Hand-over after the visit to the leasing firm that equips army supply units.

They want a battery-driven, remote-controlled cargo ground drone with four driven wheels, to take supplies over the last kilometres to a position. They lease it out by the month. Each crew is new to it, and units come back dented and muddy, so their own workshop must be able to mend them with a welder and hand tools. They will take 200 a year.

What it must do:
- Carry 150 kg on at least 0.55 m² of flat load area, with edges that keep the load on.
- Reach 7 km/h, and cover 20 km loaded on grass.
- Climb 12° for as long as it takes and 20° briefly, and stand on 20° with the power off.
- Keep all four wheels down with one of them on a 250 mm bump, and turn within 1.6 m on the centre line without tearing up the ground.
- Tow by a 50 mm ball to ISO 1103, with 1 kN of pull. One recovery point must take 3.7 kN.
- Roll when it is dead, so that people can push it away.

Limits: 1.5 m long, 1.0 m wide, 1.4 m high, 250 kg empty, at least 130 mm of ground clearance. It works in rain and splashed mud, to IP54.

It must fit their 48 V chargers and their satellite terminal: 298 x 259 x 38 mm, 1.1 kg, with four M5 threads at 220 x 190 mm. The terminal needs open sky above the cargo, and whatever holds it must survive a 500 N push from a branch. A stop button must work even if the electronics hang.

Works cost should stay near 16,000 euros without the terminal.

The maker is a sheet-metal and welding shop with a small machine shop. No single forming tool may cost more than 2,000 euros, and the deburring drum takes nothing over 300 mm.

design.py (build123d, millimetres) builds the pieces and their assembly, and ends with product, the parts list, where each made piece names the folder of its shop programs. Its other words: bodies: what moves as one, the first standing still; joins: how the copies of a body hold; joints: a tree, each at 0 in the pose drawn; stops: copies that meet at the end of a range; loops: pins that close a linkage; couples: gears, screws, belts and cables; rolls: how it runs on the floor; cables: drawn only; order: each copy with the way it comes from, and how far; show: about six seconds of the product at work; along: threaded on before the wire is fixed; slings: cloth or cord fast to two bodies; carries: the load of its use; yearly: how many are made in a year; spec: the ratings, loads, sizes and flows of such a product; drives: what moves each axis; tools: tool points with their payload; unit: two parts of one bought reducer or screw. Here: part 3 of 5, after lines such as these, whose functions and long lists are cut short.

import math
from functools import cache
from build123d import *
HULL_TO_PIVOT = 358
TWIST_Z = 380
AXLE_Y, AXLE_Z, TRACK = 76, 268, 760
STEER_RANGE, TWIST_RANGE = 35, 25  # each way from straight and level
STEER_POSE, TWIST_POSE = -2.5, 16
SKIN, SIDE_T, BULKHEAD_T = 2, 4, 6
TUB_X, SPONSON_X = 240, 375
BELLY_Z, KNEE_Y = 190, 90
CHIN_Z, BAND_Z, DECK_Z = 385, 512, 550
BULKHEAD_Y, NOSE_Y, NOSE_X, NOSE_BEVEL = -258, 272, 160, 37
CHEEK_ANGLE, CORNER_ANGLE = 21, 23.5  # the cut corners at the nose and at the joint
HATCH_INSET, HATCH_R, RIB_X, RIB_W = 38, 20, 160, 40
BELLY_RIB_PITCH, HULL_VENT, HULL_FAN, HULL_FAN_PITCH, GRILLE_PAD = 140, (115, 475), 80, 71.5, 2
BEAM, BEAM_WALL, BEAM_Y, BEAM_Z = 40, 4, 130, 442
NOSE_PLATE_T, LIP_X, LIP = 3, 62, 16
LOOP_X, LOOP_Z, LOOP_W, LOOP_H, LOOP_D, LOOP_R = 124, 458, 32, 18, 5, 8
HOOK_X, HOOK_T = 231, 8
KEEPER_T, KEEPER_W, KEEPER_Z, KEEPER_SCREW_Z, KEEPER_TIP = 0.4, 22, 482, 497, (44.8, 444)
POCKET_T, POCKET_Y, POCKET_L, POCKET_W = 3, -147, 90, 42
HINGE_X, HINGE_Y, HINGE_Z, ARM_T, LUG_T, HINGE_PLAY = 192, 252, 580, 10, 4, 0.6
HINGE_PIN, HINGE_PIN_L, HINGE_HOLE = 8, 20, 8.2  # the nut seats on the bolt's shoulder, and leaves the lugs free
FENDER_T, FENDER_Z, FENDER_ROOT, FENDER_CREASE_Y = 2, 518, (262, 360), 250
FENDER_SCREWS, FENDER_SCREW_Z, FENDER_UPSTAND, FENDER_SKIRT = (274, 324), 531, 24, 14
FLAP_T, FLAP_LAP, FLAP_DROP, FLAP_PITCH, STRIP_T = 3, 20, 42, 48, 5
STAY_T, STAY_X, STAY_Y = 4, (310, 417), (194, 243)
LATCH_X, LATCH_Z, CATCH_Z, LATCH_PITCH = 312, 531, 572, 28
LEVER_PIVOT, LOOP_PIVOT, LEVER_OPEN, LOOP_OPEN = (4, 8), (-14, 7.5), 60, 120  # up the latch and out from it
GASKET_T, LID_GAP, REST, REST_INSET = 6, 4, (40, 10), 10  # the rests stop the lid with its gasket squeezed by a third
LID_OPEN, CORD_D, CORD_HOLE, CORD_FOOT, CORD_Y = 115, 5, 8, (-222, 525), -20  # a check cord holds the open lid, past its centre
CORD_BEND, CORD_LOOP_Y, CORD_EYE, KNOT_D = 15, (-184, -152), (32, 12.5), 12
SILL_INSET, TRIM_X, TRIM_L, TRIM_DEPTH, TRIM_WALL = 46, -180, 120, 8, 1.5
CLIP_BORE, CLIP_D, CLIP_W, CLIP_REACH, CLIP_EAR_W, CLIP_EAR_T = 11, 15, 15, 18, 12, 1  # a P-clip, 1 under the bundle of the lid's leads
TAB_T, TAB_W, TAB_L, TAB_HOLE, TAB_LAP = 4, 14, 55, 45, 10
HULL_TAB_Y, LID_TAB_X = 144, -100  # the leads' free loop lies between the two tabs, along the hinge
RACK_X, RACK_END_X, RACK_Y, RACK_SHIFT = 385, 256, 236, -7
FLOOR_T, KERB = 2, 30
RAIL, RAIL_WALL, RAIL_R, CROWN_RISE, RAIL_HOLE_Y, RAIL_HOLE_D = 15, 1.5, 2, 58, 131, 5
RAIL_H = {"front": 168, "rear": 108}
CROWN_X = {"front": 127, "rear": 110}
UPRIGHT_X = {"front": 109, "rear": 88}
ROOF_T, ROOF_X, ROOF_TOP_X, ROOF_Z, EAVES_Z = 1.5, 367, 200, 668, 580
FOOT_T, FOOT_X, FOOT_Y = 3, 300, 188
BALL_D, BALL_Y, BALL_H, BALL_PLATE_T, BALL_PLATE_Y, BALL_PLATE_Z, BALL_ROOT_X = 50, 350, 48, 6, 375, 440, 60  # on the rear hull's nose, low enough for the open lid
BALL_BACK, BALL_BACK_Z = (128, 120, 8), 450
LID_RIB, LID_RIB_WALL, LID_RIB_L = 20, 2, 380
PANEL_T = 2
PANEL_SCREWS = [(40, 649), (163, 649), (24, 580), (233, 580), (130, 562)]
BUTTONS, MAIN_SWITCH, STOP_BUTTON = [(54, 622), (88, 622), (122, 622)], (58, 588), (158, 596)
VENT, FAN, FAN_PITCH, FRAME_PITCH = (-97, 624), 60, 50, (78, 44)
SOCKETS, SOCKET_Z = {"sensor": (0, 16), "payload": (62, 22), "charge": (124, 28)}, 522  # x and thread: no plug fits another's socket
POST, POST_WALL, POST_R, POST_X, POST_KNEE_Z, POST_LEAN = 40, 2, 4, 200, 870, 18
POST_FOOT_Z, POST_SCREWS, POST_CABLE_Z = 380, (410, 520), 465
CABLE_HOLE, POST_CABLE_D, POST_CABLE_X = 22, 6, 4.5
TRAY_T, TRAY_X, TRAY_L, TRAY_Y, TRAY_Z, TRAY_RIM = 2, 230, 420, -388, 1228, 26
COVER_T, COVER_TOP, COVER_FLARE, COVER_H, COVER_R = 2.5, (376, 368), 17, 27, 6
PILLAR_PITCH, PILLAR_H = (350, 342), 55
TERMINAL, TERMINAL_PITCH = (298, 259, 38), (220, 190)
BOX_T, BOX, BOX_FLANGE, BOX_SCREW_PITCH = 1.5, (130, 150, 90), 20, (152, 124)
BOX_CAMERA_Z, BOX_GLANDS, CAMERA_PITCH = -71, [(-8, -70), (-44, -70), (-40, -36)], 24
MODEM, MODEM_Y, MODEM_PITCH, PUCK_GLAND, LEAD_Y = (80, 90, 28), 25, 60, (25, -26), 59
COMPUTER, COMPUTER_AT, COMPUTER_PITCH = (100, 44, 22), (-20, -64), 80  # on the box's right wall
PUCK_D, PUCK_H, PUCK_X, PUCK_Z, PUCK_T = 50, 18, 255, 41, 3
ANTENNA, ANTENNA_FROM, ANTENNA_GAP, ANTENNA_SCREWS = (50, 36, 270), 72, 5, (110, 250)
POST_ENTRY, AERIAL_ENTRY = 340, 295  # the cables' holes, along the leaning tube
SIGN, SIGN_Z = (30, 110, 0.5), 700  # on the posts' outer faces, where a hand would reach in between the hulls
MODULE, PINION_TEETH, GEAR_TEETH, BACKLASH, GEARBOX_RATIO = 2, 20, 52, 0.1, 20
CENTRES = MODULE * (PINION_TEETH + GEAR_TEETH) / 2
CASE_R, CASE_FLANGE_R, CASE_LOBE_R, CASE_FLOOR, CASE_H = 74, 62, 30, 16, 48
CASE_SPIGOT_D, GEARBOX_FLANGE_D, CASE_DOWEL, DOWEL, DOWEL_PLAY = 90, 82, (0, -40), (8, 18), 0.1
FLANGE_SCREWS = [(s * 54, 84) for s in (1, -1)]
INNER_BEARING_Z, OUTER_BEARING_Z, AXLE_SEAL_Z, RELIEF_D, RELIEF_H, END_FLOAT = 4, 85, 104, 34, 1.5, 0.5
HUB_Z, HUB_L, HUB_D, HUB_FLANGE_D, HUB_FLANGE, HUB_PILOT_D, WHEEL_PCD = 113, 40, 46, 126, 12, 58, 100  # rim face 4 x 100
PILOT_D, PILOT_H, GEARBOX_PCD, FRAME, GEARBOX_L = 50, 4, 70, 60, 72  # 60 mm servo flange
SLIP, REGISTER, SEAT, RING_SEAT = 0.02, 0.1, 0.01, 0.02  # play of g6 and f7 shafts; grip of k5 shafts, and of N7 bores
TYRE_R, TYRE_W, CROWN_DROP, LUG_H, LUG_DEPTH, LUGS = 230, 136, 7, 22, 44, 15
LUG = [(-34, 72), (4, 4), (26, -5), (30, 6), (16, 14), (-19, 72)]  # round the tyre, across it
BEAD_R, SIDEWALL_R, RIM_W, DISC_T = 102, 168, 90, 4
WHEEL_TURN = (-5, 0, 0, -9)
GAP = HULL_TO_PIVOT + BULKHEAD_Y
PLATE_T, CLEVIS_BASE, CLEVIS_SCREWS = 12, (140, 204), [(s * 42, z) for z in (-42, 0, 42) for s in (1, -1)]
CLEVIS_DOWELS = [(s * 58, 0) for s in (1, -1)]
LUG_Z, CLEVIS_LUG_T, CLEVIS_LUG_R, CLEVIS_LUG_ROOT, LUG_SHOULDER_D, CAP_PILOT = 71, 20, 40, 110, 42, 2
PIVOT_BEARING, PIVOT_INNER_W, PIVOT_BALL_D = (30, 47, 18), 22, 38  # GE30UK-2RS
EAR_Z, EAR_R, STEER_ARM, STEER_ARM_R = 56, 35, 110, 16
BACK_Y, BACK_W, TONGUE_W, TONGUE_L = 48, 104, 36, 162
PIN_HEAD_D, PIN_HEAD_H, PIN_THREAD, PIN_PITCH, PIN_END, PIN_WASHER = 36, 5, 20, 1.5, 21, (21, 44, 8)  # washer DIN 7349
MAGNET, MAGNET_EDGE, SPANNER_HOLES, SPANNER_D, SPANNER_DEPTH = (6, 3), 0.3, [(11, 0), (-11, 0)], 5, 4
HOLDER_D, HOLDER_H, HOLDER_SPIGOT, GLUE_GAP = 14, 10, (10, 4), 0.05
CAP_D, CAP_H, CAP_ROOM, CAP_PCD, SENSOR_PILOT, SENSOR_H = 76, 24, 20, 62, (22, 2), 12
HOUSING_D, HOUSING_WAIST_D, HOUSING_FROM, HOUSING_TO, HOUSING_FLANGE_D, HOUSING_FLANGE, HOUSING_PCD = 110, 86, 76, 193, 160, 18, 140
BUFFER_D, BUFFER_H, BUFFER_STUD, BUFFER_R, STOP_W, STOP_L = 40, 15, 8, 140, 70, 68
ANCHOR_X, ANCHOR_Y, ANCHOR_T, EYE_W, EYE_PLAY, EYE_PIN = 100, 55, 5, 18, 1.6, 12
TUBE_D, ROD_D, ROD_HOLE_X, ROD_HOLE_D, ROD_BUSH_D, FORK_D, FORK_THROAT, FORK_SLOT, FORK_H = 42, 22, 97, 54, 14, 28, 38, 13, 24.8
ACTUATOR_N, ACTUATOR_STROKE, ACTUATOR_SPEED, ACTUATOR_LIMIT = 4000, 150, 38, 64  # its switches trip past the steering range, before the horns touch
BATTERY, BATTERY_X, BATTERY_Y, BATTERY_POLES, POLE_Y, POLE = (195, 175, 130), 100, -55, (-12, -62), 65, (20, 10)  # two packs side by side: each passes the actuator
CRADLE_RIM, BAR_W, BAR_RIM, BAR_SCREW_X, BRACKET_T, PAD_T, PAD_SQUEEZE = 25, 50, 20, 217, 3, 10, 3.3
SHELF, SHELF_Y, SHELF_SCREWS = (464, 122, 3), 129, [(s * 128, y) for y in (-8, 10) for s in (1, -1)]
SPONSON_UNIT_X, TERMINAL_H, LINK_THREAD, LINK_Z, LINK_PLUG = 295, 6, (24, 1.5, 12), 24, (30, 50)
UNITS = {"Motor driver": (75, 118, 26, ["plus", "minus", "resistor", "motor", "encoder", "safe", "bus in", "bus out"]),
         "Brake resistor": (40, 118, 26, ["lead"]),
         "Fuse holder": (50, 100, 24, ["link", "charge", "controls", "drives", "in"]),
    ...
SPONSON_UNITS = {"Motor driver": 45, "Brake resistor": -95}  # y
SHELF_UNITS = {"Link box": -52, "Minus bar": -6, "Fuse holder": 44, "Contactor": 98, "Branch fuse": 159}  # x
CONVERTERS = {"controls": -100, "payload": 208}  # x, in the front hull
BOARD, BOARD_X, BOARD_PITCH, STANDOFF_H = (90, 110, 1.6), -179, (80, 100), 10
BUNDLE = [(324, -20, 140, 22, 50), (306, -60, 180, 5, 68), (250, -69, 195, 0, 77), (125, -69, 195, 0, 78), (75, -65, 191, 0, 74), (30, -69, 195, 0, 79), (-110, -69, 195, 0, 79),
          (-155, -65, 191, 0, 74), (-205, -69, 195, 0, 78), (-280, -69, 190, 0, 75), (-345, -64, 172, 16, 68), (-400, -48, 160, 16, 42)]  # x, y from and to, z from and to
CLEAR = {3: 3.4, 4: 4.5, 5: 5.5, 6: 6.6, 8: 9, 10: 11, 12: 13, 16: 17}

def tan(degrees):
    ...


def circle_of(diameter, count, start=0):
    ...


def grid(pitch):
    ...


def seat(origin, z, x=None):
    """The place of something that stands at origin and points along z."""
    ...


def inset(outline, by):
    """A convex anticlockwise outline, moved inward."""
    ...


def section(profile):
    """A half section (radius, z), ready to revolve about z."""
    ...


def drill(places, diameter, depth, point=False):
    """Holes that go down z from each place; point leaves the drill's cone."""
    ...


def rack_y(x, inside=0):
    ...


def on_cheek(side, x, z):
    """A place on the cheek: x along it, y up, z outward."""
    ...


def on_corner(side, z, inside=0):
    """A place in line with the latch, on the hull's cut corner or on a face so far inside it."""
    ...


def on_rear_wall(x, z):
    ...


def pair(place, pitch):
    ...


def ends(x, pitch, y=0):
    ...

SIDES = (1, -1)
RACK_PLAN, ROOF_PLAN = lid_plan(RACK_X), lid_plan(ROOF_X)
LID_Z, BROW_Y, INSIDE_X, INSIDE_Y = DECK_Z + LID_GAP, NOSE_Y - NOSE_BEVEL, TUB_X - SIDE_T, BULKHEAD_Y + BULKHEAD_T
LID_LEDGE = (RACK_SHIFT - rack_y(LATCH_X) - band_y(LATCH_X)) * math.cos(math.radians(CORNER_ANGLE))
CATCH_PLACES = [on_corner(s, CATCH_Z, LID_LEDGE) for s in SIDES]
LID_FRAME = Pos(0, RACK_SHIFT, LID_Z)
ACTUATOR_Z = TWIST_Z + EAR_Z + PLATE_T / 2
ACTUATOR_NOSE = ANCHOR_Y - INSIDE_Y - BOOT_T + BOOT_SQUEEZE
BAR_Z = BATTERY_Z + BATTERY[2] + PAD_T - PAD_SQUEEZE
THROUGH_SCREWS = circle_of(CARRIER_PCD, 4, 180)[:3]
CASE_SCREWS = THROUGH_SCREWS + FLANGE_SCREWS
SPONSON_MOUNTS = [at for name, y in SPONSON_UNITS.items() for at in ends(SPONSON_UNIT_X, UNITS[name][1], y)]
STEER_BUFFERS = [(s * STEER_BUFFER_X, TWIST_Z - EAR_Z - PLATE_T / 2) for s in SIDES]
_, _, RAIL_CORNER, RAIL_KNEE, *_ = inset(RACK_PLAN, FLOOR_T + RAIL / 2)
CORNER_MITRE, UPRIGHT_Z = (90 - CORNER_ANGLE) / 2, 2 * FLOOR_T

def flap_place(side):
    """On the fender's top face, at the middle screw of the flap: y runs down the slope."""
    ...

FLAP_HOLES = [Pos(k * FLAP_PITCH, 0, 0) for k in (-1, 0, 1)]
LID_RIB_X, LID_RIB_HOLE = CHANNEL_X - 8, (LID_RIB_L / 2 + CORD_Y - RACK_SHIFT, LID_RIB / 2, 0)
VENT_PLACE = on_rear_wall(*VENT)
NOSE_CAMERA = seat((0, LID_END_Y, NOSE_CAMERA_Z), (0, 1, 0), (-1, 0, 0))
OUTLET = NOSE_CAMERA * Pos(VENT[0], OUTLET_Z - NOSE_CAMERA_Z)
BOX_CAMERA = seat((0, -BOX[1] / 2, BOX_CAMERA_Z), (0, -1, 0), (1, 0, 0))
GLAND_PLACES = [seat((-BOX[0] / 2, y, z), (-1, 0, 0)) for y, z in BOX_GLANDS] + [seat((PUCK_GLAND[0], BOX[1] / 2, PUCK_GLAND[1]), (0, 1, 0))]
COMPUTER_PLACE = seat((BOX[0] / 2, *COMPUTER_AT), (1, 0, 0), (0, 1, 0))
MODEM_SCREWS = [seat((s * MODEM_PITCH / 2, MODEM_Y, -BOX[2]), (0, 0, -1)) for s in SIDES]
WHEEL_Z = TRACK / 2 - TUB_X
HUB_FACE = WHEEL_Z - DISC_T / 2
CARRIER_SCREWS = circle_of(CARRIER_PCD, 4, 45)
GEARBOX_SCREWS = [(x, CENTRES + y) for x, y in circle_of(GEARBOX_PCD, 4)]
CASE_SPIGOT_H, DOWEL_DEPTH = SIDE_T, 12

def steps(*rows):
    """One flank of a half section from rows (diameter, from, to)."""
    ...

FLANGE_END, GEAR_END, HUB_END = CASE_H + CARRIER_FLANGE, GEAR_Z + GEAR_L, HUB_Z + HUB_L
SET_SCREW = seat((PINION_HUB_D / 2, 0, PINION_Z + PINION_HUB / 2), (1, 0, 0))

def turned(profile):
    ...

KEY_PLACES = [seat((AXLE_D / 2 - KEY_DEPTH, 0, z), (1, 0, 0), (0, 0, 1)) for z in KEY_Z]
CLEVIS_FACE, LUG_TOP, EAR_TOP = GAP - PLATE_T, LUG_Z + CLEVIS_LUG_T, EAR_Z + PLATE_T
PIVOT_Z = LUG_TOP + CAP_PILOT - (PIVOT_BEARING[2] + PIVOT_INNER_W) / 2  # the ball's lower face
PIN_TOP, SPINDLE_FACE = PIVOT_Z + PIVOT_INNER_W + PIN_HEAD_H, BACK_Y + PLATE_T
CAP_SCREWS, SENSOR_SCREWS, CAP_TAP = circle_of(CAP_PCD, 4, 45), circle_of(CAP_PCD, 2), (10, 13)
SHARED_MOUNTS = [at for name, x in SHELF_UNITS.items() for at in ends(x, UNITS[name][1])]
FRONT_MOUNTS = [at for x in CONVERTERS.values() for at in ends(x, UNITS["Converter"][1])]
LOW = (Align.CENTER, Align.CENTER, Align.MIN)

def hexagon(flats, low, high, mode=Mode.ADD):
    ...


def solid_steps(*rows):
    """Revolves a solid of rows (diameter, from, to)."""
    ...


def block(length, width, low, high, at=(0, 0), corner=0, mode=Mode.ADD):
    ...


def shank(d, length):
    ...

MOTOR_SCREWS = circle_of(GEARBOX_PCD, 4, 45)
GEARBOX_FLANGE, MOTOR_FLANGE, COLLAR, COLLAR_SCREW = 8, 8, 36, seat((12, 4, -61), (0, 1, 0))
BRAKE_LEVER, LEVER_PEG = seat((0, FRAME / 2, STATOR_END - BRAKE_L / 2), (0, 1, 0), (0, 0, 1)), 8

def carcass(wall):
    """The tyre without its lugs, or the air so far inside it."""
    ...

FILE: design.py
def make_tyre():
    """The chevrons point along +x at its top."""
    wide, shoulder = TYRE_W / 2, TYRE_R - CROWN_DROP
    with BuildPart() as lug:
        Cylinder(TYRE_R, TYRE_W, rotation=(0, 0, -90))
        extrude(Face(Wire.make_polygon([(c, TYRE_R + 1, a) for c, a in LUG])), LUG_DEPTH, dir=(0, -1, 0), mode=Mode.INTERSECT)
        split(bisect_by=Plane((0, shoulder - 2, wide), z_dir=(0, -1, -0.2)))
    casing, air, other = carcass(0), carcass(8), Rot(0, 0, 180 / LUGS) * lug.part.mirror(Plane.XY)
    with BuildPart() as tyre:
        add(casing)
        revolve(section(steps((2 * SIDEWALL_R + 8, 1 - wide, wide - 1), (2 * SIDEWALL_R, wide - 1, 1 - wide))), Axis.Z)  # the rib round each sidewall
        add([Rot(0, 0, 360 * k / LUGS) * one for k in range(LUGS) for one in (lug.part, other)])
        add(air, mode=Mode.SUBTRACT)
    return tyre.part


ROD_PIN = Pos(0, -HULL_TO_PIVOT, ACTUATOR_Z) * Rot(0, 0, STEER_POSE) * Pos(STEER_ARM, 0, 0)
ANCHOR = Vector(ANCHOR_X, ANCHOR_Y, ACTUATOR_Z)
ACTUATOR_L, ACTUATOR_MID = (ROD_PIN.position - ANCHOR).length, ANCHOR_Y + HULL_TO_PIVOT
PISTON_AT, ACTUATOR_MOTOR = 195, (-56, 54, 175)  # motor: offset, diameter, end


def make_actuator_case():
    """Along z from its rear eye, whose pin lies along y."""
    offset, motor, end = ACTUATOR_MOTOR
    with BuildPart() as case:
        solid_steps((TUBE_D, 60, ACTUATOR_NOSE))
        block(112, 56, 25, 60, at=(offset / 2, 0), corner=20)
        block(26, EYE_W, 0, 25)
        Cylinder(13, EYE_W, rotation=(90, 0, 0))
        with Locations((offset, 0, 60)):
            Cylinder(motor / 2, end - 60, align=LOW)
        Cylinder(EYE_PIN / 2 + 0.02, EYE_W, rotation=(90, 0, 0), mode=Mode.SUBTRACT)
        drill([(0, 0, PISTON_AT + (ACTUATOR_STROKE + 20) / 2)], 32.1, ACTUATOR_STROKE + 20)
        drill([(0, 0, ACTUATOR_NOSE)], ROD_D + 0.1, 40)
    return case.part


def make_actuator_rod():
    """Along z, its fork's pin at the origin."""
    piston = PISTON_AT - ACTUATOR_MID
    with BuildPart() as rod:
        solid_steps((32, piston - 10, piston + 10), (ROD_D, piston + 10, -FORK_THROAT - 8), (FORK_D, -FORK_THROAT - 8, 14))
        block(40, FORK_SLOT, -FORK_THROAT, 14, mode=Mode.SUBTRACT)
        for s in SIDES:
            block(40, 10, -FORK_THROAT - 8, 14, at=(0, s * (FORK_H / 2 + 5)), mode=Mode.SUBTRACT)
        Cylinder(EYE_PIN / 2, FORK_D, rotation=(90, 0, 0), mode=Mode.SUBTRACT)
    return rod.part


def make_angle_sensor():
    with BuildPart() as sensor:
        with BuildSketch():
            SlotCenterToCenter(CAP_PCD, 12)
        extrude(amount=4)
        solid_steps((SENSOR_PILOT[0] - REGISTER, -SENSOR_PILOT[1], 0), (34, 0, SENSOR_H))
        drill([(*p, 4) for p in SENSOR_SCREWS], CLEAR[4], 4)
    return sensor.part


def make_tow_ball():
    with BuildPart() as ball:
        with Locations((0, 0, BALL_H)):
            Sphere(BALL_D / 2)
        split(bisect_by=Plane.XY.offset(BALL_H + 22), keep=Keep.BOTTOM)
        revolve(section(shank(16, 33) + [(19, 0), (19, 7), (14, 12), (14, BALL_H), (0, BALL_H)]), Axis.Z)
    return ball.part


LATCH_REACH = CATCH_Z - LATCH_Z + 3


def cross_pin(d, length, at, mode=Mode.ADD):
    with Locations((0, *at)):
        Cylinder(d / 2, length, rotation=(0, 90, 0), mode=mode)


def make_latch():
    with BuildPart() as latch:
        block(LATCH_PITCH + 14, 22, 0, 1.5, corner=3)
        for s in SIDES:
            block(1.5, 10, 1.5, 12, at=(s * 8.85, LEVER_PIVOT[0]))
        cross_pin(3.1, LATCH_PITCH, LEVER_PIVOT, Mode.SUBTRACT)
        drill([(s * LATCH_PITCH / 2, 0, 1.5) for s in SIDES], CLEAR[4], 1.5)
    return latch.part


def make_latch_lever():
    """Shut, it lies on the base just past its centre."""
    with BuildPart() as lever:
        block(16, 61, 3.5, 12.5, at=(0, LEVER_PIVOT[0] - 30.5))
        fillet(lever.edges().filter_by(Axis.Z).group_by(Axis.Y)[0], 5)
        block(16, 4, 1.5, 3.5, at=(0, -9))
        cross_pin(9, 16, LEVER_PIVOT)
        cross_pin(3, 19.2, LEVER_PIVOT)
        block(6.2, 40, 0, 14, at=(0, -2), mode=Mode.SUBTRACT)
        block(10, 26, 0, 14, at=(0, -40), corner=3, mode=Mode.SUBTRACT)
        cross_pin(4.1, 16, LOOP_PIVOT, Mode.SUBTRACT)
    return lever.part


def make_latch_loop():
    with BuildPart() as loop:
        cross_pin(4, 16, LOOP_PIVOT)
        block(5, 42, 5, 10, at=(0, 4))
        with BuildSketch(Plane.XY.offset(6)):
            Polygon((0, 19), (17, LATCH_REACH + 3), (-17, LATCH_REACH + 3), align=None)
            Polygon((0, 26), (11.5, LATCH_REACH), (-11.5, LATCH_REACH), align=None, mode=Mode.SUBTRACT)
        extrude(amount=3)
    return loop.part


CEILING = {"front": ROOF_Z - ROOF_T, "rear": LID_Z}


def check_cord(hull):
    """Tied through the bulkhead's rib, and through the lid's. It hangs in a loop while the lid is shut, and is taut when it stands open."""
    foot, head, hinge_line = Vector(RIB_X, *CORD_FOOT), Vector(LID_RIB_X, CORD_Y, CEILING[hull] - LID_RIB / 2), Vector(0, HINGE_Y, HINGE_Z)
    taut = (hinge_line + (head - hinge_line).rotate(Axis.X, -LID_OPEN) - foot).length
    eyes, reach = (Plane(foot), Plane(head, (1, 0, 0), (0, 1, 0))), CORD_EYE[1] + KNOT_D / 3
    (start, end), (near, far) = (eye.from_local_coords((0, reach)) for eye in eyes), CORD_LOOP_Y
    under = end.Z - CORD_BEND - 1
    route = lambda low: FilletPolyline(start, *((RIB_X, y, z) for y, z in ((near, start.Z), (near, low), (far, low), (far, under))), (end.X, end.Y, under), end, radius=CORD_BEND).wire()
    path = route((route(0).length + 2 * reach - taut) / 2)
    with BuildSketch(*eyes) as outlines:
        RectangleRounded(*CORD_EYE, CORD_EYE[1] / 2 - 1, align=(Align.CENTER, Align.MIN))
    with BuildPart() as cord:
        with Locations(*(eye.from_local_coords((0, reach)) for eye in eyes)):
            Sphere(KNOT_D / 2)
        for line in (path, *outlines.sketch.wires()):
            with BuildSketch(Plane(line @ 0, z_dir=line % 0)):
                Circle(CORD_D / 2)
            sweep(path=line)
    return cord.part


def make_edge_trim():
    """Along x; the sheet's edge is on y = 0, and its underside on z = 0."""
    with BuildPart() as trim:
        block(TRIM_L, TRIM_DEPTH + 3, -TRIM_WALL, SKIN + TRIM_WALL, at=(0, (TRIM_DEPTH - 3) / 2))
        fillet(trim.edges().filter_by(Axis.X).group_by(Axis.Y)[0], 2)
        block(TRIM_L, TRIM_DEPTH, 0, SKIN, at=(0, TRIM_DEPTH / 2), mode=Mode.SUBTRACT)
    return trim.part


CLIP_EYE = seat((0, -CLIP_REACH, CLIP_D / 2), (1, 0, 0))


def make_cable_clip():
    """A P-clip, screwed shut; its ears lie on z = 0, and the leads run along x."""
    with BuildPart() as clip:
        block(CLIP_EAR_W, CLIP_REACH + CLIP_EAR_W, 0, CLIP_EAR_T, at=(0, -CLIP_REACH / 2), corner=4)
        with Locations(CLIP_EYE):
            Cylinder(CLIP_D / 2, CLIP_W)
            Cylinder(CLIP_BORE / 2, CLIP_W, mode=Mode.SUBTRACT)
        drill([(0, 0, CLIP_EAR_T)], CLEAR[4], CLIP_EAR_T)
    return clip.part


def make_catch():
    with BuildPart() as catch:
        block(LATCH_PITCH + 14, 14, 0, 1.5, corner=3)
        block(7, 4, 1.5, LID_LEDGE + 12, at=(0, 1))
        block(7, 3, LID_LEDGE + 9.2, LID_LEDGE + 12, at=(0, 4.5))
        drill([(s * LATCH_PITCH / 2, 0, 1.5) for s in SIDES], CLEAR[4], 1.5)
    return catch.part


def panel_part(*rows):
    with BuildPart() as part:
        solid_steps(*rows)
    return part.part


def make_stop_button():
    with BuildPart() as button:
        solid_steps((22, -40, 0), (29, 0, 4), (18, 4, 13), (34, 13, 25))
        fillet(button.edges().group_by(Axis.Z)[-1], 7)
    return button.part


def make_main_switch():
    with BuildPart() as switch:
        solid_steps((36, -38, -PANEL_T), (22, -PANEL_T, 9))
        block(19, 5, 9, 24, corner=2)
        for s in SIDES:
            block(8, 8, -48, -38, at=(s * 9, 0), corner=3)
    return switch.part


def fan(size, pitch):
    with BuildPart() as unit:
        block(size, size, -25, 0, corner=4)
        drill([(0, 0, 0)], size - 3, 25)
        solid_steps((0.4 * size, -25, -3))
        with Locations((0, 0, -13)):
            with PolarLocations(size / 3 - 1, 7):
                Box(size / 3, 1.2, 20, rotation=(50, 0, 0))
        drill(grid((pitch, pitch)), CLEAR[4], 25)
    return unit.part


def make_grille():
    """Louvres that shed the rain; the filter mat behind them is left out"""
    with BuildPart() as grille:
        block(HULL_FAN + 4, HULL_FAN + 4, 0, GRILLE_PAD, corner=5)
        solid_steps((HULL_FAN, GRILLE_PAD, 10))
        drill([(0, 0, 10)], HULL_FAN - 4, 10)
        for y in range(-30, 31, 10):
            with Locations((0, y, 5)):
                Box(2 * math.sqrt((HULL_FAN / 2 - 1) ** 2 - (abs(y) + 1) ** 2), 1.2, 11, rotation=(40, 0, 0))
        drill([(*p, GRILLE_PAD) for p in grid((HULL_FAN_PITCH, HULL_FAN_PITCH))], CLEAR[4], GRILLE_PAD)
    return grille.part


def socket(name):
    _, size = SOCKETS[name]
    return panel_part((size, -22, 0), (size + 14, 0, 3), (size + 6, 3, 12), (size + 11, 12, 26))


def make_camera():
    with BuildPart() as camera:
        block(32, 28, -24, 0, corner=3)
        solid_steps((14, 0, 7))
        drill([(0, 0, 7)], 10, 1.5)
        drill([(s * CAMERA_PITCH / 2, 0, 0) for s in SIDES], 3, 9)
    return camera.part


def under(places, z=0):
    return [seat((*p, z), (0, 0, -1)) for p in places]


def make_terminal():
    with BuildPart() as terminal:
        block(*TERMINAL[:2], 4, TERMINAL[2], corner=12)
        with Locations(*grid(TERMINAL_PITCH)):
            Cylinder(8, 4, align=LOW)
        drill(under(grid(TERMINAL_PITCH)), 5, 12)
    return terminal.part


def make_modem():
    with BuildPart() as modem:
        block(*MODEM[:2], 0, MODEM[2], corner=5)
        drill(under([(s * MODEM_PITCH / 2, 0) for s in SIDES]), 4, 10)
    return modem.part


def make_computer():
    with BuildPart() as computer:
        block(*COMPUTER[:2], -COMPUTER[2], 0, corner=5)
        drill([(s * COMPUTER_PITCH / 2, 0, 0) for s in SIDES], 4, 10)
    return computer.part

def make_puck():
    with BuildPart() as puck:
        solid_steps((12, -14, 0), (PUCK_D - 6, 0, 5), (PUCK_D, 5, PUCK_H))
        fillet(puck.edges().group_by(Axis.Z)[-1], 3)
    return puck.part


def make_antenna():
    """Along x, on two bosses that stand on z = 0."""
    deep, wide, long = ANTENNA
    with BuildPart() as antenna:
        block(long, wide, ANTENNA_GAP, ANTENNA_GAP + deep, at=(ANTENNA_FROM + long / 2, 0))
        fillet(antenna.edges(), 6)
        with Locations(*((x, 0) for x in ANTENNA_SCREWS)):
            Cylinder(8, ANTENNA_GAP, align=LOW)
        drill(under([(x, 0) for x in ANTENNA_SCREWS]), 6, 14)
        with Locations(seat((ANTENNA_FROM + 12, wide / 2, ANTENNA_GAP + 14), (0, 1, 0))):
            Cylinder(4, 2, align=LOW)  # the screw of its end cap
    return antenna.part


def make_gland():
    with BuildPart() as gland:
        solid_steps((12, -8, 5.5), (16.7, 5.5, 17), (14, 17, 22))
        hexagon(15, 0, 3.5)
        drill([(0, 0, 22)], 7, 30)
    return gland.part


def make_grommet():
    """For 2 mm sheet, whose near face is z = 0."""
    return turned(steps((26, -4, -2), (CABLE_HOLE + 0.2, -2, 0), (26, 0, 2), (18, 2, -4)))


def make_warning_sign():
    with BuildPart() as sign:
        block(*SIGN[:2], 0, SIGN[2], corner=3)
    return sign.part


def make_battery():
    with BuildPart() as battery:
        block(*BATTERY[:2], 0, BATTERY[2], corner=6)
        with Locations(*((x, POLE_Y, BATTERY[2]) for x in BATTERY_POLES)):
            Cylinder(POLE[0] / 2, POLE[1], align=LOW)
    return battery.part


def terminals(name):
    """The tips of a cased unit's terminals, each pointing the way its lead leaves."""
    width, pitch, high, names = UNITS[name]
    if name in SPONSON_UNITS:
        return {one: seat((-width / 2 - TERMINAL_H, (k - (len(names) - 1) / 2) * (pitch - 14) / len(names), high / 2 + 2), (-1, 0, 0)) for k, one in enumerate(names)}
    rows = math.ceil(len(names) / 2)
    return {one: Pos((k % 2 - 0.5) * width / 2, (k // 2 - (rows - 1) / 2) * (pitch - 12) / rows, high + TERMINAL_H) for k, one in enumerate(names)}


LINK_SOCKET = seat((0, 6 - UNITS["Link box"][1] / 2, LINK_Z), (0, -1, 0), (1, 0, 0))


def cased(name):
    """A cased unit on a base plate with a screw at each end; each terminal takes one lug or plug."""
    width, pitch, high, _ = UNITS[name]
    with BuildPart() as unit:
        block(width, pitch + 12, 0, 4, corner=4)
        block(width, pitch - 12, 4, high, corner=3)
        with Locations(*terminals(name).values()):
            Cylinder(6 if name in SPONSON_UNITS else 7, TERMINAL_H, align=(Align.CENTER, Align.CENTER, Align.MAX))
        drill([(*p, 4) for p in ends(0, pitch)], CLEAR[4], 4)
    return unit.part


def make_link_box():
    case = cased("Link box")
    with BuildPart() as box:
        add(case)
        drill([LINK_SOCKET], LINK_THREAD[0], LINK_THREAD[2] + 1)
    return box.part


def parcel(size, corner):
    with BuildPart() as load:
        Box(*size, align=LOW)
        fillet(load.edges(), corner)
    return load.part


def make_bundle():
    with BuildPart() as bundle:
        for x, y0, y1, z0, z1 in BUNDLE:
            with BuildSketch(Plane.YZ.offset(x)):
                with Locations(((y0 + y1) / 2, (z0 + z1) / 2)):
                    RectangleRounded(y1 - y0, z1 - z0, 0.33 * (z1 - z0))
        loft(ruled=True)
    return bundle.part


# ======================================================================== Where everything stands

def lowest(wheel):
    """The height of a tyre's lowest point."""
    lean = abs(Plane(wheel).z_dir.Z)
    shoulder = (TYRE_R - CROWN_DROP) * math.sqrt(1 - lean ** 2) + TYRE_W / 2 * lean
    return wheel.position.Z - max(shoulder, TYRE_R * math.sqrt(1 - lean ** 2))


PIVOT = Pos(0, -HULL_TO_PIVOT, TWIST_Z)
STEERED = PIVOT * Rot(0, 0, STEER_POSE)
TWISTED = STEERED * Rot(0, TWIST_POSE, 0) * Pos(0, -HULL_TO_PIVOT, -TWIST_Z) * Rot(0, 0, 180)
DRIVE = {s: seat((s * TUB_X, AXLE_Y, AXLE_Z), (s, 0, 0), (0, s, 0)) for s in SIDES}

FRONT = Pos(0, 0, TYRE_R - AXLE_Z)
for _ in range(12):
    sunk = -lowest(FRONT * TWISTED * DRIVE[-1] * Pos(0, 0, WHEEL_Z))
    FRONT = FRONT * Pos(0, AXLE_Y, AXLE_Z) * Rot(-math.degrees(sunk / (2 * (HULL_TO_PIVOT + AXLE_Y))), 0, 0) * Pos(0, -AXLE_Y, -AXLE_Z)

ACTUATOR = seat(ANCHOR, ROD_PIN.position - ANCHOR, Vector(0, 0, 1).cross(ROD_PIN.position - ANCHOR))
FRAMES = {"front": FRONT, "knuckle": FRONT * STEERED, "rear": FRONT * TWISTED, "actuator": FRONT * ACTUATOR, "rod": FRONT * ACTUATOR * Pos(0, 0, ACTUATOR_L)}
HULLS = ("front", "rear")
WHEELS = {"front right": ("front", 1), "front left": ("front", -1), "rear left": ("rear", 1), "rear right": ("rear", -1)}
FRAMES |= {wheel: FRAMES[hull] * DRIVE[side] for wheel, (hull, side) in WHEELS.items()}


def on(body, *places):
    """Copies as (body, the station where they are fitted, place)."""
    return [(body, body, FRAMES[body] * at) for at in places or [Location()]]


def on_hulls(*places):
    return on("front", *places) + on("rear", *places)


def on_lid(hull, *places):
    return [(f"{hull} lid", station, at) for _, station, at in on(hull, *places)]


def on_lids(*places):
    return on_lid("front", *places) + on_lid("rear", *places)


def in_latches(part):
    return [(f"{latch} {part}", hull, FRAMES[hull] * at) for latch, (hull, at) in LATCHES.items()]


def in_drives(part, *places):
    """Copies in all four wheel drives: part is "wheel", "pinion", "rotor", "release", or None for what stands still."""
    return [(f"{wheel} {part}" if part else hull, wheel, FRAMES[wheel] * at) for wheel, (hull, _) in WHEELS.items() for at in places or [Location()]]


def at_z(places, z):
    return [Pos(*p, z) for p in places]


def lifted(places, z):
    return [at * Pos(0, 0, z) for at in places]


def behind(places, depth):
    """The same places on the far face of a sheet, pointing away from it."""
    return [at * Pos(0, 0, -depth) * Rot(180, 0, 0) for at in places]


def upright(x, y=0, z=0):
    """The place of a plate drawn in the hull's y and z."""
    return seat((x, y, z), (1, 0, 0), (0, 1, 0))


QUARTERS = [(sx, sy) for sx in SIDES for sy in SIDES]
FLIPS = [Rot(0, 0, 0), Rot(180, 0, 0), Rot(0, 180, 0), Rot(0, 0, 180)]
RACK = {"front": Pos(0, RACK_SHIFT, ROOF_Z), "rear": LID_FRAME}
RAIL_LEVEL = {end: RACK[end] * Pos(0, 0, RAIL_H[end] - RAIL / 2) for end in HULLS}
CORNER_POST = (RAIL_CORNER[0], inset(RACK_PLAN, FLOOR_T)[2][1] - RAIL / 2 - 0.1)


def standing(end, x, y, quarters=QUARTERS):
    return on_lid(end, *(RACK[end] * seat((sx * x, sy * y, UPRIGHT_Z), (0, -sx, 0), (0, 0, 1)) for sx, sy in quarters))


def slopes(end):
    run = RAIL_KNEE[0] - CROWN_X[end]
    return on_lid(end, *(RAIL_LEVEL[end] * seat((sx * RAIL_KNEE[0], sy * RAIL_KNEE[1], 0), (0, sx, 0), (-sx * run, 0, CROWN_RISE)) for sx, sy in QUARTERS))


def crowns(end):
    return on_lid(end, *(RAIL_LEVEL[end] * seat((CROWN_X[end], s * RAIL_KNEE[1], CROWN_RISE), (0, 1, 0), (-1, 0, 0)) for s in SIDES))


BULKHEAD = seat((0, BULKHEAD_Y, 0), (0, -1, 0), (1, 0, 0))
HINGE_STACK = ARM_T / 2 + HINGE_PLAY + LUG_T
HINGE_BOLTS = [seat((s * (HINGE_X + HINGE_STACK), HINGE_Y, HINGE_Z), (s, 0, 0)) for s in SIDES]
FENDER_PLACES = [on_cheek(s, x, FENDER_SCREW_Z) for s in SIDES for x in FENDER_SCREWS]
KEEPER_PLACES = [on_cheek(s, HOOK_X, KEEPER_SCREW_Z) for s in SIDES]
LATCH_PLACES = [on_corner(s, LATCH_Z) for s in SIDES]
LATCHES = {f"{hull} latch {k}": (hull, at) for hull in HULLS for k, at in enumerate(LATCH_PLACES, 1)}
LATCH_SCREWS, CATCH_SCREWS = ([at for place in places for at in pair(place, LATCH_PITCH)] for places in (LATCH_PLACES, CATCH_PLACES))
PANEL_PLACES = [on_rear_wall(*p) for p in PANEL_SCREWS]
BUTTON_PLACES, SWITCH_PLACE, STOP_PLACE = (lifted([on_rear_wall(*p) for p in places], PANEL_T) for places in (BUTTONS, [MAIN_SWITCH], [STOP_BUTTON]))
FAN_SCREWS = [VENT_PLACE * Pos(*p) for p in grid((FAN_PITCH, FAN_PITCH))]
INLET, REAR_OUTLET = (BULKHEAD * Pos(s * HULL_VENT[0], HULL_VENT[1]) for s in (-1, 1))
INLET_SCREWS, REAR_OUTLET_SCREWS, OUTLET_SCREWS = ([at * Pos(*p) for p in grid((HULL_FAN_PITCH, HULL_FAN_PITCH))] for at in (INLET, REAR_OUTLET, OUTLET))
SOCKET_AT = {name: BULKHEAD * Pos(x, SOCKET_Z) for name, (x, _) in SOCKETS.items()}
STEER_BUFFER_PLACES = [BULKHEAD * Pos(*p) for p in STEER_BUFFERS]
HULL_TAB = upright(-INSIDE_X, HULL_TAB_Y, BAND_Z + SKIN + TAB_HOLE)
LID_TAB = LID_FRAME * seat((LID_TAB_X, RACK_Y - SILL_INSET + TAB_LAP - TAB_HOLE, SKIN), (0, 0, -1), (1, 0, 0))
HULL_CLIP, LID_CLIP = HULL_TAB * Rot(0, 0, 90), LID_TAB
BALL_PLACE = Pos(0, BALL_Y, BALL_PLATE_Z)
RESTS = [Pos(sx * x, RACK_SHIFT + sy * rack_y(x, REST_INSET), DECK_Z) * Rot(0, 0, -sx * sy * turn) for sx, sy in QUARTERS for x, turn in ((RIB_X, 0), (LATCH_X, CORNER_ANGLE))]

POST_Y = BULKHEAD_Y - POST / 2
LOWER_POST = {s: seat((s * POST_X, POST_Y, POST_FOOT_Z), (-1, 0, 0), (0, 0, 1)) for s in SIDES}
UPPER_POST = {s: seat((s * POST_X, POST_Y, POST_KNEE_Z), (-1, 0, 0), (0, -tan(POST_LEAN), 1)) for s in SIDES}
POST_BACK_Y = POST_Y - (TRAY_Z - POST_KNEE_Z) * tan(POST_LEAN) - POST / 2 / math.cos(math.radians(POST_LEAN))
POST_BOLTS = [BULKHEAD * Pos(s * POST_X, z) for s in SIDES for z in POST_SCREWS]
TRAY = Pos(0, TRAY_Y, TRAY_Z)
COVER = TRAY * Pos(0, 0, TRAY_T + PILLAR_H + COVER_T)
PUCK = TRAY * Pos(PUCK_X, 0, PUCK_Z)

MOTOR_AXIS = Pos(0, CENTRES, 0)
PINION = MOTOR_AXIS * Rot(0, 0, 180 / PINION_TEETH)
TYRES = [(f"{wheel} wheel", wheel, FRAMES[wheel] * Pos(0, 0, WHEEL_Z) * Rot(0, 180 * wheel.endswith("left"), 0) * Rot(0, 0, turn)) for wheel, turn in zip(WHEELS, WHEEL_TURN)]

UP_DOWN = [Rot(0, 0, 0), Rot(0, 180, 0)]
SPINDLE_AXIS = seat((0, 0, 0), (0, -1, 0), (1, 0, 0))
HOUSING_AXIS = PIVOT * Rot(0, 0, 180) * SPINDLE_AXIS
CLEVIS = PIVOT * SPINDLE_AXIS * Pos(0, 0, -GAP)
LUGS_AT = [PIVOT * way for way in UP_DOWN]
SENSOR = PIVOT * Pos(0, 0, LUG_TOP + CAP_H)
STOPS = [HOUSING_AXIS * Rot(0, 0, s * TWIST_RANGE) * seat((s * (TONGUE_W / 2 + BUFFER_H), -BUFFER_R, BACK_Y + PLATE_T / 2), (-s, 0, 0), (0, -s, 0)) for s in SIDES]
ANCHOR_STACK = EYE_W + EYE_PLAY + 2 * ANCHOR_T
ANCHOR_TOP, FORK_TOP = Pos(ANCHOR) * Pos(0, 0, ANCHOR_STACK / 2), seat((0, FORK_H / 2, 0), (0, 1, 0))

BAR_PLACES = [Pos(0, BATTERY_Y, BAR_Z) * Rot(0, 0, turn) * Pos(BAR_SCREW_X, 0, 0) for turn in (0, 180)]
SHELF_AT = Pos(0, SHELF_Y, BEAM_Z + BEAM / 2 + SHELF[2])
BOARD_Z = STANDOFF_H - SHELF[2]
MOUNTS = {"front": [SHELF_AT * Pos(*p) for p in SHARED_MOUNTS + FRONT_MOUNTS], "rear": [SHELF_AT * Pos(*p) for p in SHARED_MOUNTS]}
SPONSON_SCREWS = [Pos(s * x, y, BAND_Z + SKIN) for s in SIDES for x, y in SPONSON_MOUNTS]
ON_SPONSON = {name: {s: Pos(s * SPONSON_UNIT_X, y, BAND_Z + SKIN) * Rot(0, 0, 90 - 90 * s) for s in SIDES} for name, y in SPONSON_UNITS.items()}
ON_SHELF = {name: SHELF_AT * Pos(x, 0) for name, x in (SHELF_UNITS | CONVERTERS).items()}
LINK_PLUG_AT = ON_SHELF["Link box"] * LINK_SOCKET
CARGO_Z = LID_Z + FLOOR_T

PLACES = {
    # Hulls
    "Belly": on_hulls(),
    "Belly rib": on_hulls(*(Pos(-INSIDE_X, y, BELLY_Z + SKIN + LID_RIB / 2) for _, y in ends(0, BELLY_RIB_PITCH, BATTERY_Y))),
    "Side plate": on_hulls(*(upright(s * (TUB_X - SIDE_T / 2)) for s in SIDES)),
    "Case nut": on_hulls(*(DRIVE[s] * at for s in SIDES for at in under(CASE_SCREWS, -SIDE_T))),
    "Front bulkhead": on("front", BULKHEAD),
    "Rear bulkhead": on("rear", BULKHEAD),
    "Bulkhead nut": on("front", *(CLEVIS * at for at in under(CLEVIS_SCREWS, -BULKHEAD_T))) + on("rear", *(HOUSING_AXIS * at for at in at_z(circle_of(HOUSING_PCD, 6), GAP + BULKHEAD_T))),
    "Buffer nut": on("front", *behind(STEER_BUFFER_PLACES, BULKHEAD_T)),
    "Rib": on_hulls(*(upright(s * RIB_X, INSIDE_Y, BELLY_Z + SKIN) for s in SIDES)),
    "Right cheek": on_hulls(),
    "Left cheek": on_hulls(),
    "Sponson floor": on_hulls(*(Pos(0, 0, BAND_Z + SKIN / 2) * way for way in UP_DOWN)),
    "Sponson nut": on_hulls(*behind(SPONSON_SCREWS, SKIN)),
    "Deck": on_hulls(Pos(0, 0, DECK_Z)),
    "Cross beam": on_hulls(Pos(-INSIDE_X, BEAM_Y, BEAM_Z)),
    "Anchor lug": on("front", *(Pos(ANCHOR) * Pos(0, 0, s * (ANCHOR_STACK - ANCHOR_T) / 2) for s in SIDES)),
    "Nose plate": on_hulls(),
    "Grab loop": on_hulls(*(seat((s * LOOP_X, NOSE_Y + NOSE_PLATE_T, LOOP_Z), (0, 1, 0), (1, 0, 0)) for s in SIDES)),
    "Tow hook": on_hulls(*(on_cheek(s, HOOK_X, 0) * Rot(0, -90, 0) for s in SIDES)),
    "Hook keeper": on_hulls(*KEEPER_PLACES),
    "Keeper screw": on_hulls(*lifted(KEEPER_PLACES, KEEPER_T)),
    "Pocket": on_hulls(*(seat((s * SPONSON_X, POCKET_Y, (BAND_Z + DECK_Z) / 2), (s, 0, 0), (0, s, 0)) for s in SIDES)),
    "Hinge arm": on_hulls(*(upright(s * HINGE_X) for s in SIDES)),
    "Hinge lug": on_lids(*(upright(s * HINGE_X + k * (HINGE_STACK - LUG_T / 2), HINGE_Y, HINGE_Z) for s in SIDES for k in SIDES)),
    "Hinge bolt": on_lids(*HINGE_BOLTS),
    "Hinge nut": on_lids(*behind(HINGE_BOLTS, HINGE_PIN_L)),
    "Right fender": on_hulls(),
    "Left fender": on_hulls(),
    "Fender stay": on_hulls(*(Pos(0, 0, FENDER_Z - FENDER_T - STAY_T / 2) * way for way in UP_DOWN)),
    "Fender screw": on_hulls(*lifted(FENDER_PLACES, FENDER_T)),
    "Cheek nut": on_hulls(*behind(FENDER_PLACES[:2] + KEEPER_PLACES[:1] + FENDER_PLACES[2:] + KEEPER_PLACES[1:], SKIN)),
    "Flap": on_hulls(*lifted(map(flap_place, SIDES), -FENDER_T)),
    "Flap strip": on_hulls(*lifted(map(flap_place, SIDES), -FENDER_T - FLAP_T)),
    "Flap screw": on_hulls(*(flap_place(s) * hole for s in SIDES for hole in FLAP_HOLES)),
    "Latch": on_hulls(*LATCH_PLACES),
    "Latch lever": in_latches("lever"),
    "Latch loop": in_latches("loop"),
    "Latch screw": on_hulls(*lifted(LATCH_SCREWS, 1.5)),
    "Latch nut": on_hulls(*behind(LATCH_SCREWS, SKIN)),
    "Catch": on_lids(*CATCH_PLACES),
    "Catch screw": on_lids(*lifted(CATCH_SCREWS, 1.5)),
    "Catch nut": on_lid("front", *behind(CATCH_SCREWS, ROOF_T)) + on_lid("rear", *behind(CATCH_SCREWS, FLOOR_T)),
    "Lid rest": on_hulls(*RESTS),
    "Hatch gasket": on_hulls(Pos(0, RACK_SHIFT, DECK_Z)),
    "Front check cord": on("front"),
    "Rear check cord": on("rear"),
    "Inlet grille": on_hulls(INLET),
    "Hull fan": on_hulls(*lifted([INLET], -BULKHEAD_T)),
    "Inlet screw": on_hulls(*lifted(INLET_SCREWS, GRILLE_PAD)),
    "Inlet nut": on_hulls(*behind(INLET_SCREWS, BULKHEAD_T + 25)),
    "Outlet grille": on_lid("front", OUTLET) + on("rear", REAR_OUTLET),
    "Outlet screw": on_lid("front", *lifted(OUTLET_SCREWS, GRILLE_PAD)) + on("rear", *lifted(REAR_OUTLET_SCREWS, GRILLE_PAD)),
    "Outlet nut": on_lid("front", *behind(OUTLET_SCREWS, ROOF_T)) + on("rear", *behind(REAR_OUTLET_SCREWS, BULKHEAD_T)),
    # Racks and roof
    "Front floor": on_lid("front", RACK["front"]),
    "Rear floor": on_lid("rear", RACK["rear"]),
    "Side rail": [c for end in HULLS for c in on_lid(end, *(RAIL_LEVEL[end] * flip * seat((RAIL_CORNER[0], -RAIL_CORNER[1], 0), (0, 0, 1), (0, 1, 0)) for flip in FLIPS[::3]))],
    "Corner rail": [c for end in HULLS for c in on_lid(end, *(RAIL_LEVEL[end] * flip * seat(RAIL_CORNER, (0, 0, 1), Vector(RAIL_KNEE) - Vector(RAIL_CORNER)) for flip in FLIPS))],
    "Front slope rail": slopes("front"),
    "Rear slope rail": slopes("rear"),
    "Front crown rail": crowns("front"),
    "Rear crown rail": crowns("rear"),
    "Front corner post": standing("front", *CORNER_POST),
    "Rear corner post": standing("rear", *CORNER_POST),
    "Front upright": standing("front", UPRIGHT_X["front"], RAIL_KNEE[1]),
    "Rear upright": standing("rear", UPRIGHT_X["rear"], RAIL_KNEE[1]),
    "Hinge upright": standing("rear", HINGE_X, RAIL_KNEE[1], QUARTERS[::2]),
    "Lid rib": [c for end in HULLS for c in on_lid(end, *(seat((s * LID_RIB_X, RACK_SHIFT - LID_RIB_L / 2, CEILING[end] - LID_RIB / 2), (0, 0, 1), (0, 1, 0)) for s in SIDES))],
    "Ball back": on("rear", seat((0, NOSE_Y + NOSE_PLATE_T, BALL_BACK_Z), (0, 1, 0), (1, 0, 0))),
    "Ball channel": on("rear"),
    "Ball plate": on("rear", Pos(0, 0, BALL_PLATE_Z)),
    "Tow ball": on("rear", BALL_PLACE),
    "Ball washer": on("rear", *behind([BALL_PLACE], BALL_PLATE_T)),
    "Ball nut": on("rear", *behind([BALL_PLACE], BALL_PLATE_T + 3)),
    "Roof": on_lid("front"),
    "Rear wall": on_lid("front"),
    "Nose wall": on_lid("front"),
    "Roof sill": on_lid("front", LID_FRAME),
    "Edge trim": on_lid("front", LID_FRAME * Pos(TRIM_X, RACK_Y - SILL_INSET)),
    "Clip tab": on("front", HULL_TAB) + on_lid("front", LID_TAB),
    "Cable clip": on("front", HULL_CLIP) + on_lid("front", LID_CLIP),
    "Clip screw": on("front", *lifted([HULL_CLIP], CLIP_EAR_T)) + on_lid("front", *lifted([LID_CLIP], CLIP_EAR_T)),
    "Clip nut": on("front", *behind([HULL_TAB], TAB_T)) + on_lid("front", *behind([LID_TAB], TAB_T)),
    "Rack foot": on_lid("front", *(Pos(0, RACK_SHIFT + sy * FOOT_Y, 0) * seat((0, 0, 0), (0, -sx, 0), (sx, 0, 0)) for sx, sy in QUARTERS)),
    "Switch panel": on_lid("front", on_rear_wall(0, 0)),
    "Panel screw": on_lid("front", *lifted(PANEL_PLACES, PANEL_T)),
    "Panel nut": on_lid("front", *behind(PANEL_PLACES, ROOF_T)),
    "Push button": on_lid("front", *BUTTON_PLACES),
    "Button nut": on_lid("front", *behind(BUTTON_PLACES, PANEL_T)),
    "Main switch": on_lid("front", *SWITCH_PLACE),
    "Stop button": on_lid("front", *STOP_PLACE),
    "Switch nut": on_lid("front", *SWITCH_PLACE, *behind(STOP_PLACE, PANEL_T)),
    "Vent filter": on_lid("front", *behind([VENT_PLACE], ROOF_T)),
    "Fan frame": on_lid("front", *lifted([VENT_PLACE], -ROOF_T)),
    "Frame screw": on_lid("front", *(VENT_PLACE * Pos(*p) for p in grid(FRAME_PITCH))),
    "Fan": on_lid("front", *lifted([VENT_PLACE], -ROOF_T - STRIP_T)),
    "Fan screw": on_lid("front", *FAN_SCREWS),
    "Fan nut": on_lid("front", *behind(FAN_SCREWS, ROOF_T + STRIP_T + 25)),
    "Nose camera": on_lid("front", *lifted([NOSE_CAMERA], -ROOF_T)),
    "Nose camera screw": on_lid("front", *pair(NOSE_CAMERA, CAMERA_PITCH)),
    "Sensor socket": on("front", SOCKET_AT["sensor"]),
    "Socket": on("front", SOCKET_AT["payload"]),
    "Charge socket": on("front", SOCKET_AT["charge"]),
    "Sensor socket nut": on("front", *behind([SOCKET_AT["sensor"]], BULKHEAD_T)),
    "Socket nut": on("front", *behind([SOCKET_AT["payload"]], BULKHEAD_T)),
    "Charge socket nut": on("front", *behind([SOCKET_AT["charge"]], BULKHEAD_T)),
    # Gantry
    "Right lower post": on("front", LOWER_POST[1]),
    "Left lower post": on("front", LOWER_POST[-1]),
    "Right upper post": on("front", UPPER_POST[1]),
    "Left upper post": on("front", UPPER_POST[-1]),
    "Post screw": on("front", *lifted(POST_BOLTS, POST_WALL)),
    "Post nut": on("front", *behind(POST_BOLTS, BULKHEAD_T)),
    "Post grommet": on("front", *behind([BULKHEAD * Pos(-POST_X, POST_CABLE_Z)], -POST_WALL)),
    "Grommet": on("front", TRAY * Pos(0, LEAD_Y, TRAY_T), *(UPPER_POST[-1] * seat((x, 0, s * POST / 2), (0, 0, s)) for x, s in ((POST_ENTRY, -1), (AERIAL_ENTRY, 1)))),
    "Gusset": on("front", *(upright(s * (POST_X - POST / 2 + POST_R + 2), POST_BACK_Y, TRAY_Z) for s in SIDES)),
    "Tray": on("front", TRAY),
    "Puck bracket": on("front", TRAY),
    "Puck": on("front", PUCK),
    "Puck nut": on("front", *behind([PUCK], PUCK_T)),
    "Terminal": on("front", TRAY * Pos(0, 0, TRAY_T)),
    "Pillar": on("front", *(TRAY * at for at in at_z(grid(PILLAR_PITCH), TRAY_T))),
    "Tray screw": on("front", *(TRAY * at for at in under(grid(TERMINAL_PITCH) + grid(PILLAR_PITCH)))),
    "Cover": on("front", COVER),
    "Cover screw": on("front", *(COVER * Pos(*p) for p in grid(PILLAR_PITCH))),
    "Radio box": on("front", TRAY),
    "Box screw": on("front", *(TRAY * at for at in under(grid(BOX_SCREW_PITCH), -BOX_T))),
    "Box nut": on("front", *(TRAY * at for at in at_z(grid(BOX_SCREW_PITCH), TRAY_T))),
    "Radio": on("front", TRAY * Pos(0, MODEM_Y, BOX_T - BOX[2])),
    "Radio screw": on("front", *(TRAY * at for at in MODEM_SCREWS)),
    "Computer": on("front", *lifted([TRAY * COMPUTER_PLACE], -BOX_T)),
    "Computer screw": on("front", *pair(TRAY * COMPUTER_PLACE, COMPUTER_PITCH)),
    "Rear camera": on("front", *lifted([TRAY * BOX_CAMERA], -BOX_T)),
    "Rear camera screw": on("front", *pair(TRAY * BOX_CAMERA, CAMERA_PITCH)),
    "Gland": on("front", *(TRAY * at for at in GLAND_PLACES)),
    "Gland nut": on("front", *behind([TRAY * at for at in GLAND_PLACES], BOX_T)),
    "Antenna": on("front", UPPER_POST[-1] * Pos(0, 0, POST / 2)),
    "Antenna screw": on("front", *(UPPER_POST[-1] * at for at in under([(x, 0) for x in ANTENNA_SCREWS], POST / 2 - POST_WALL))),
    "Warning sign": on("front", *(seat((s * (POST_X + POST / 2), POST_Y, SIGN_Z), (s, 0, 0), (0, s, 0)) for s in SIDES)),
    # Wheel drives
    "Gear case": in_drives(None),
    "Case dowel": in_drives(None, Pos(*CASE_DOWEL, DOWEL_DEPTH - DOWEL[1])),
    "Case screw": in_drives(None, *at_z(FLANGE_SCREWS, CASE_FLOOR)),
    "Through screw": in_drives(None, *at_z(THROUGH_SCREWS, FLANGE_END)),
    "Carrier": in_drives(None),
    "Carrier screw": in_drives(None, *at_z(CARRIER_SCREWS, FLANGE_END)),
    "Inner bearing race": in_drives("wheel", Pos(0, 0, INNER_BEARING_Z)),
    "Inner bearing ring": in_drives(None, Pos(0, 0, INNER_BEARING_Z)),
    "Outer bearing race": in_drives("wheel", Pos(0, 0, OUTER_BEARING_Z)),
    "Outer bearing ring": in_drives(None, Pos(0, 0, OUTER_BEARING_Z)),
    "Circlip": in_drives(None, Pos(0, 0, OUTER_BEARING_Z)),
    "Axle seal": in_drives(None, Pos(0, 0, AXLE_SEAL_Z)),
    "Axle": in_drives("wheel"),
    "Gear key": in_drives("wheel", KEY_PLACES[0]),
    "Hub key": in_drives("wheel", KEY_PLACES[1]),
    "Gear": in_drives("wheel"),
    "Gear spacer": in_drives("wheel"),
    "Seal sleeve": in_drives("wheel"),
    "Hub": in_drives("wheel"),
    "Axle washer": in_drives("wheel", Pos(0, 0, HUB_END)),
    "Axle nut": in_drives("wheel", Pos(0, 0, HUB_END + 3)),
    "Rim": in_drives("wheel", Pos(0, 0, WHEEL_Z)),
    "Tyre": TYRES,
    "Wheel bolt": in_drives("wheel", *at_z(circle_of(WHEEL_PCD, 4, 45), HUB_FACE)),
    "Pinion": in_drives("pinion", PINION),
    "Pinion screw": in_drives("pinion", PINION * SET_SCREW),
    "Gearbox case": in_drives(None, MOTOR_AXIS),
    "Gearbox output": in_drives("pinion", PINION),
    "Gearbox input": in_drives("rotor", MOTOR_AXIS),
    "Collar screw": in_drives("rotor", MOTOR_AXIS * COLLAR_SCREW),
    "Gearbox screw": in_drives(None, *under(GEARBOX_SCREWS, -GEARBOX_FLANGE)),
    "Motor stator": in_drives(None, MOTOR_AXIS),
    "Motor rotor": in_drives("rotor", MOTOR_AXIS),
    "Motor brake": in_drives(None, MOTOR_AXIS),
    "Brake lever": in_drives("release", MOTOR_AXIS * BRAKE_LEVER),
    "Motor encoder": in_drives(None, MOTOR_AXIS),
    "Motor screw": in_drives(None, *(MOTOR_AXIS * at for at in under(MOTOR_SCREWS, -GEARBOX_L - MOTOR_FLANGE))),
    # Central joint
    "Clevis base": on("front", CLEVIS),
    "Clevis dowel": on("front", *(CLEVIS * at for at in at_z(CLEVIS_DOWELS, PLATE_T - DOWEL[1]))),
    "Clevis screw": on("front", *(CLEVIS * at for at in at_z(CLEVIS_SCREWS, PLATE_T))),
    "Clevis lug": on("front", *lifted(LUGS_AT, LUG_Z)),
    "Pivot bearing ball": on("knuckle", *lifted(UP_DOWN, PIVOT_Z)),
    "Pivot bearing ring": on("front", *lifted(LUGS_AT, LUG_TOP + CAP_PILOT - PIVOT_BEARING[2])),
    "Pivot cap": on("front", *lifted(LUGS_AT, LUG_TOP)),

    "Cap screw": on("front", *(lug * at for lug in LUGS_AT for at in at_z(CAP_SCREWS, LUG_TOP + CAP_H))),
    "Angle sensor": on("front", SENSOR),
    "Sensor screw": on("front", *(SENSOR * at for at in at_z(SENSOR_SCREWS, 4))),
    "Magnet holder": on("knuckle", Pos(0, 0, PIN_TOP)),
    "Magnet": on("knuckle", Pos(0, 0, PIN_TOP + HOLDER_H - MAGNET[1])),
    "Steering arm": on("knuckle", Pos(0, 0, EAR_Z)),
    "Rod bush": on("knuckle", Pos(STEER_ARM, 0, EAR_Z)),
    "Stop ear": on("knuckle", Pos(0, 0, -EAR_TOP)),
    "Knuckle back": on("knuckle", SPINDLE_AXIS * Pos(0, 0, BACK_Y)),
    "King pin": on("knuckle", *UP_DOWN),
    "Pin spacer": on("knuckle", *UP_DOWN),
    "Pin washer": on("knuckle", *behind(UP_DOWN, -EAR_Z)),
    "Pin nut": on("knuckle", *behind(UP_DOWN, PIN_WASHER[2] - EAR_Z)),
    "Spindle": on("knuckle", SPINDLE_AXIS),
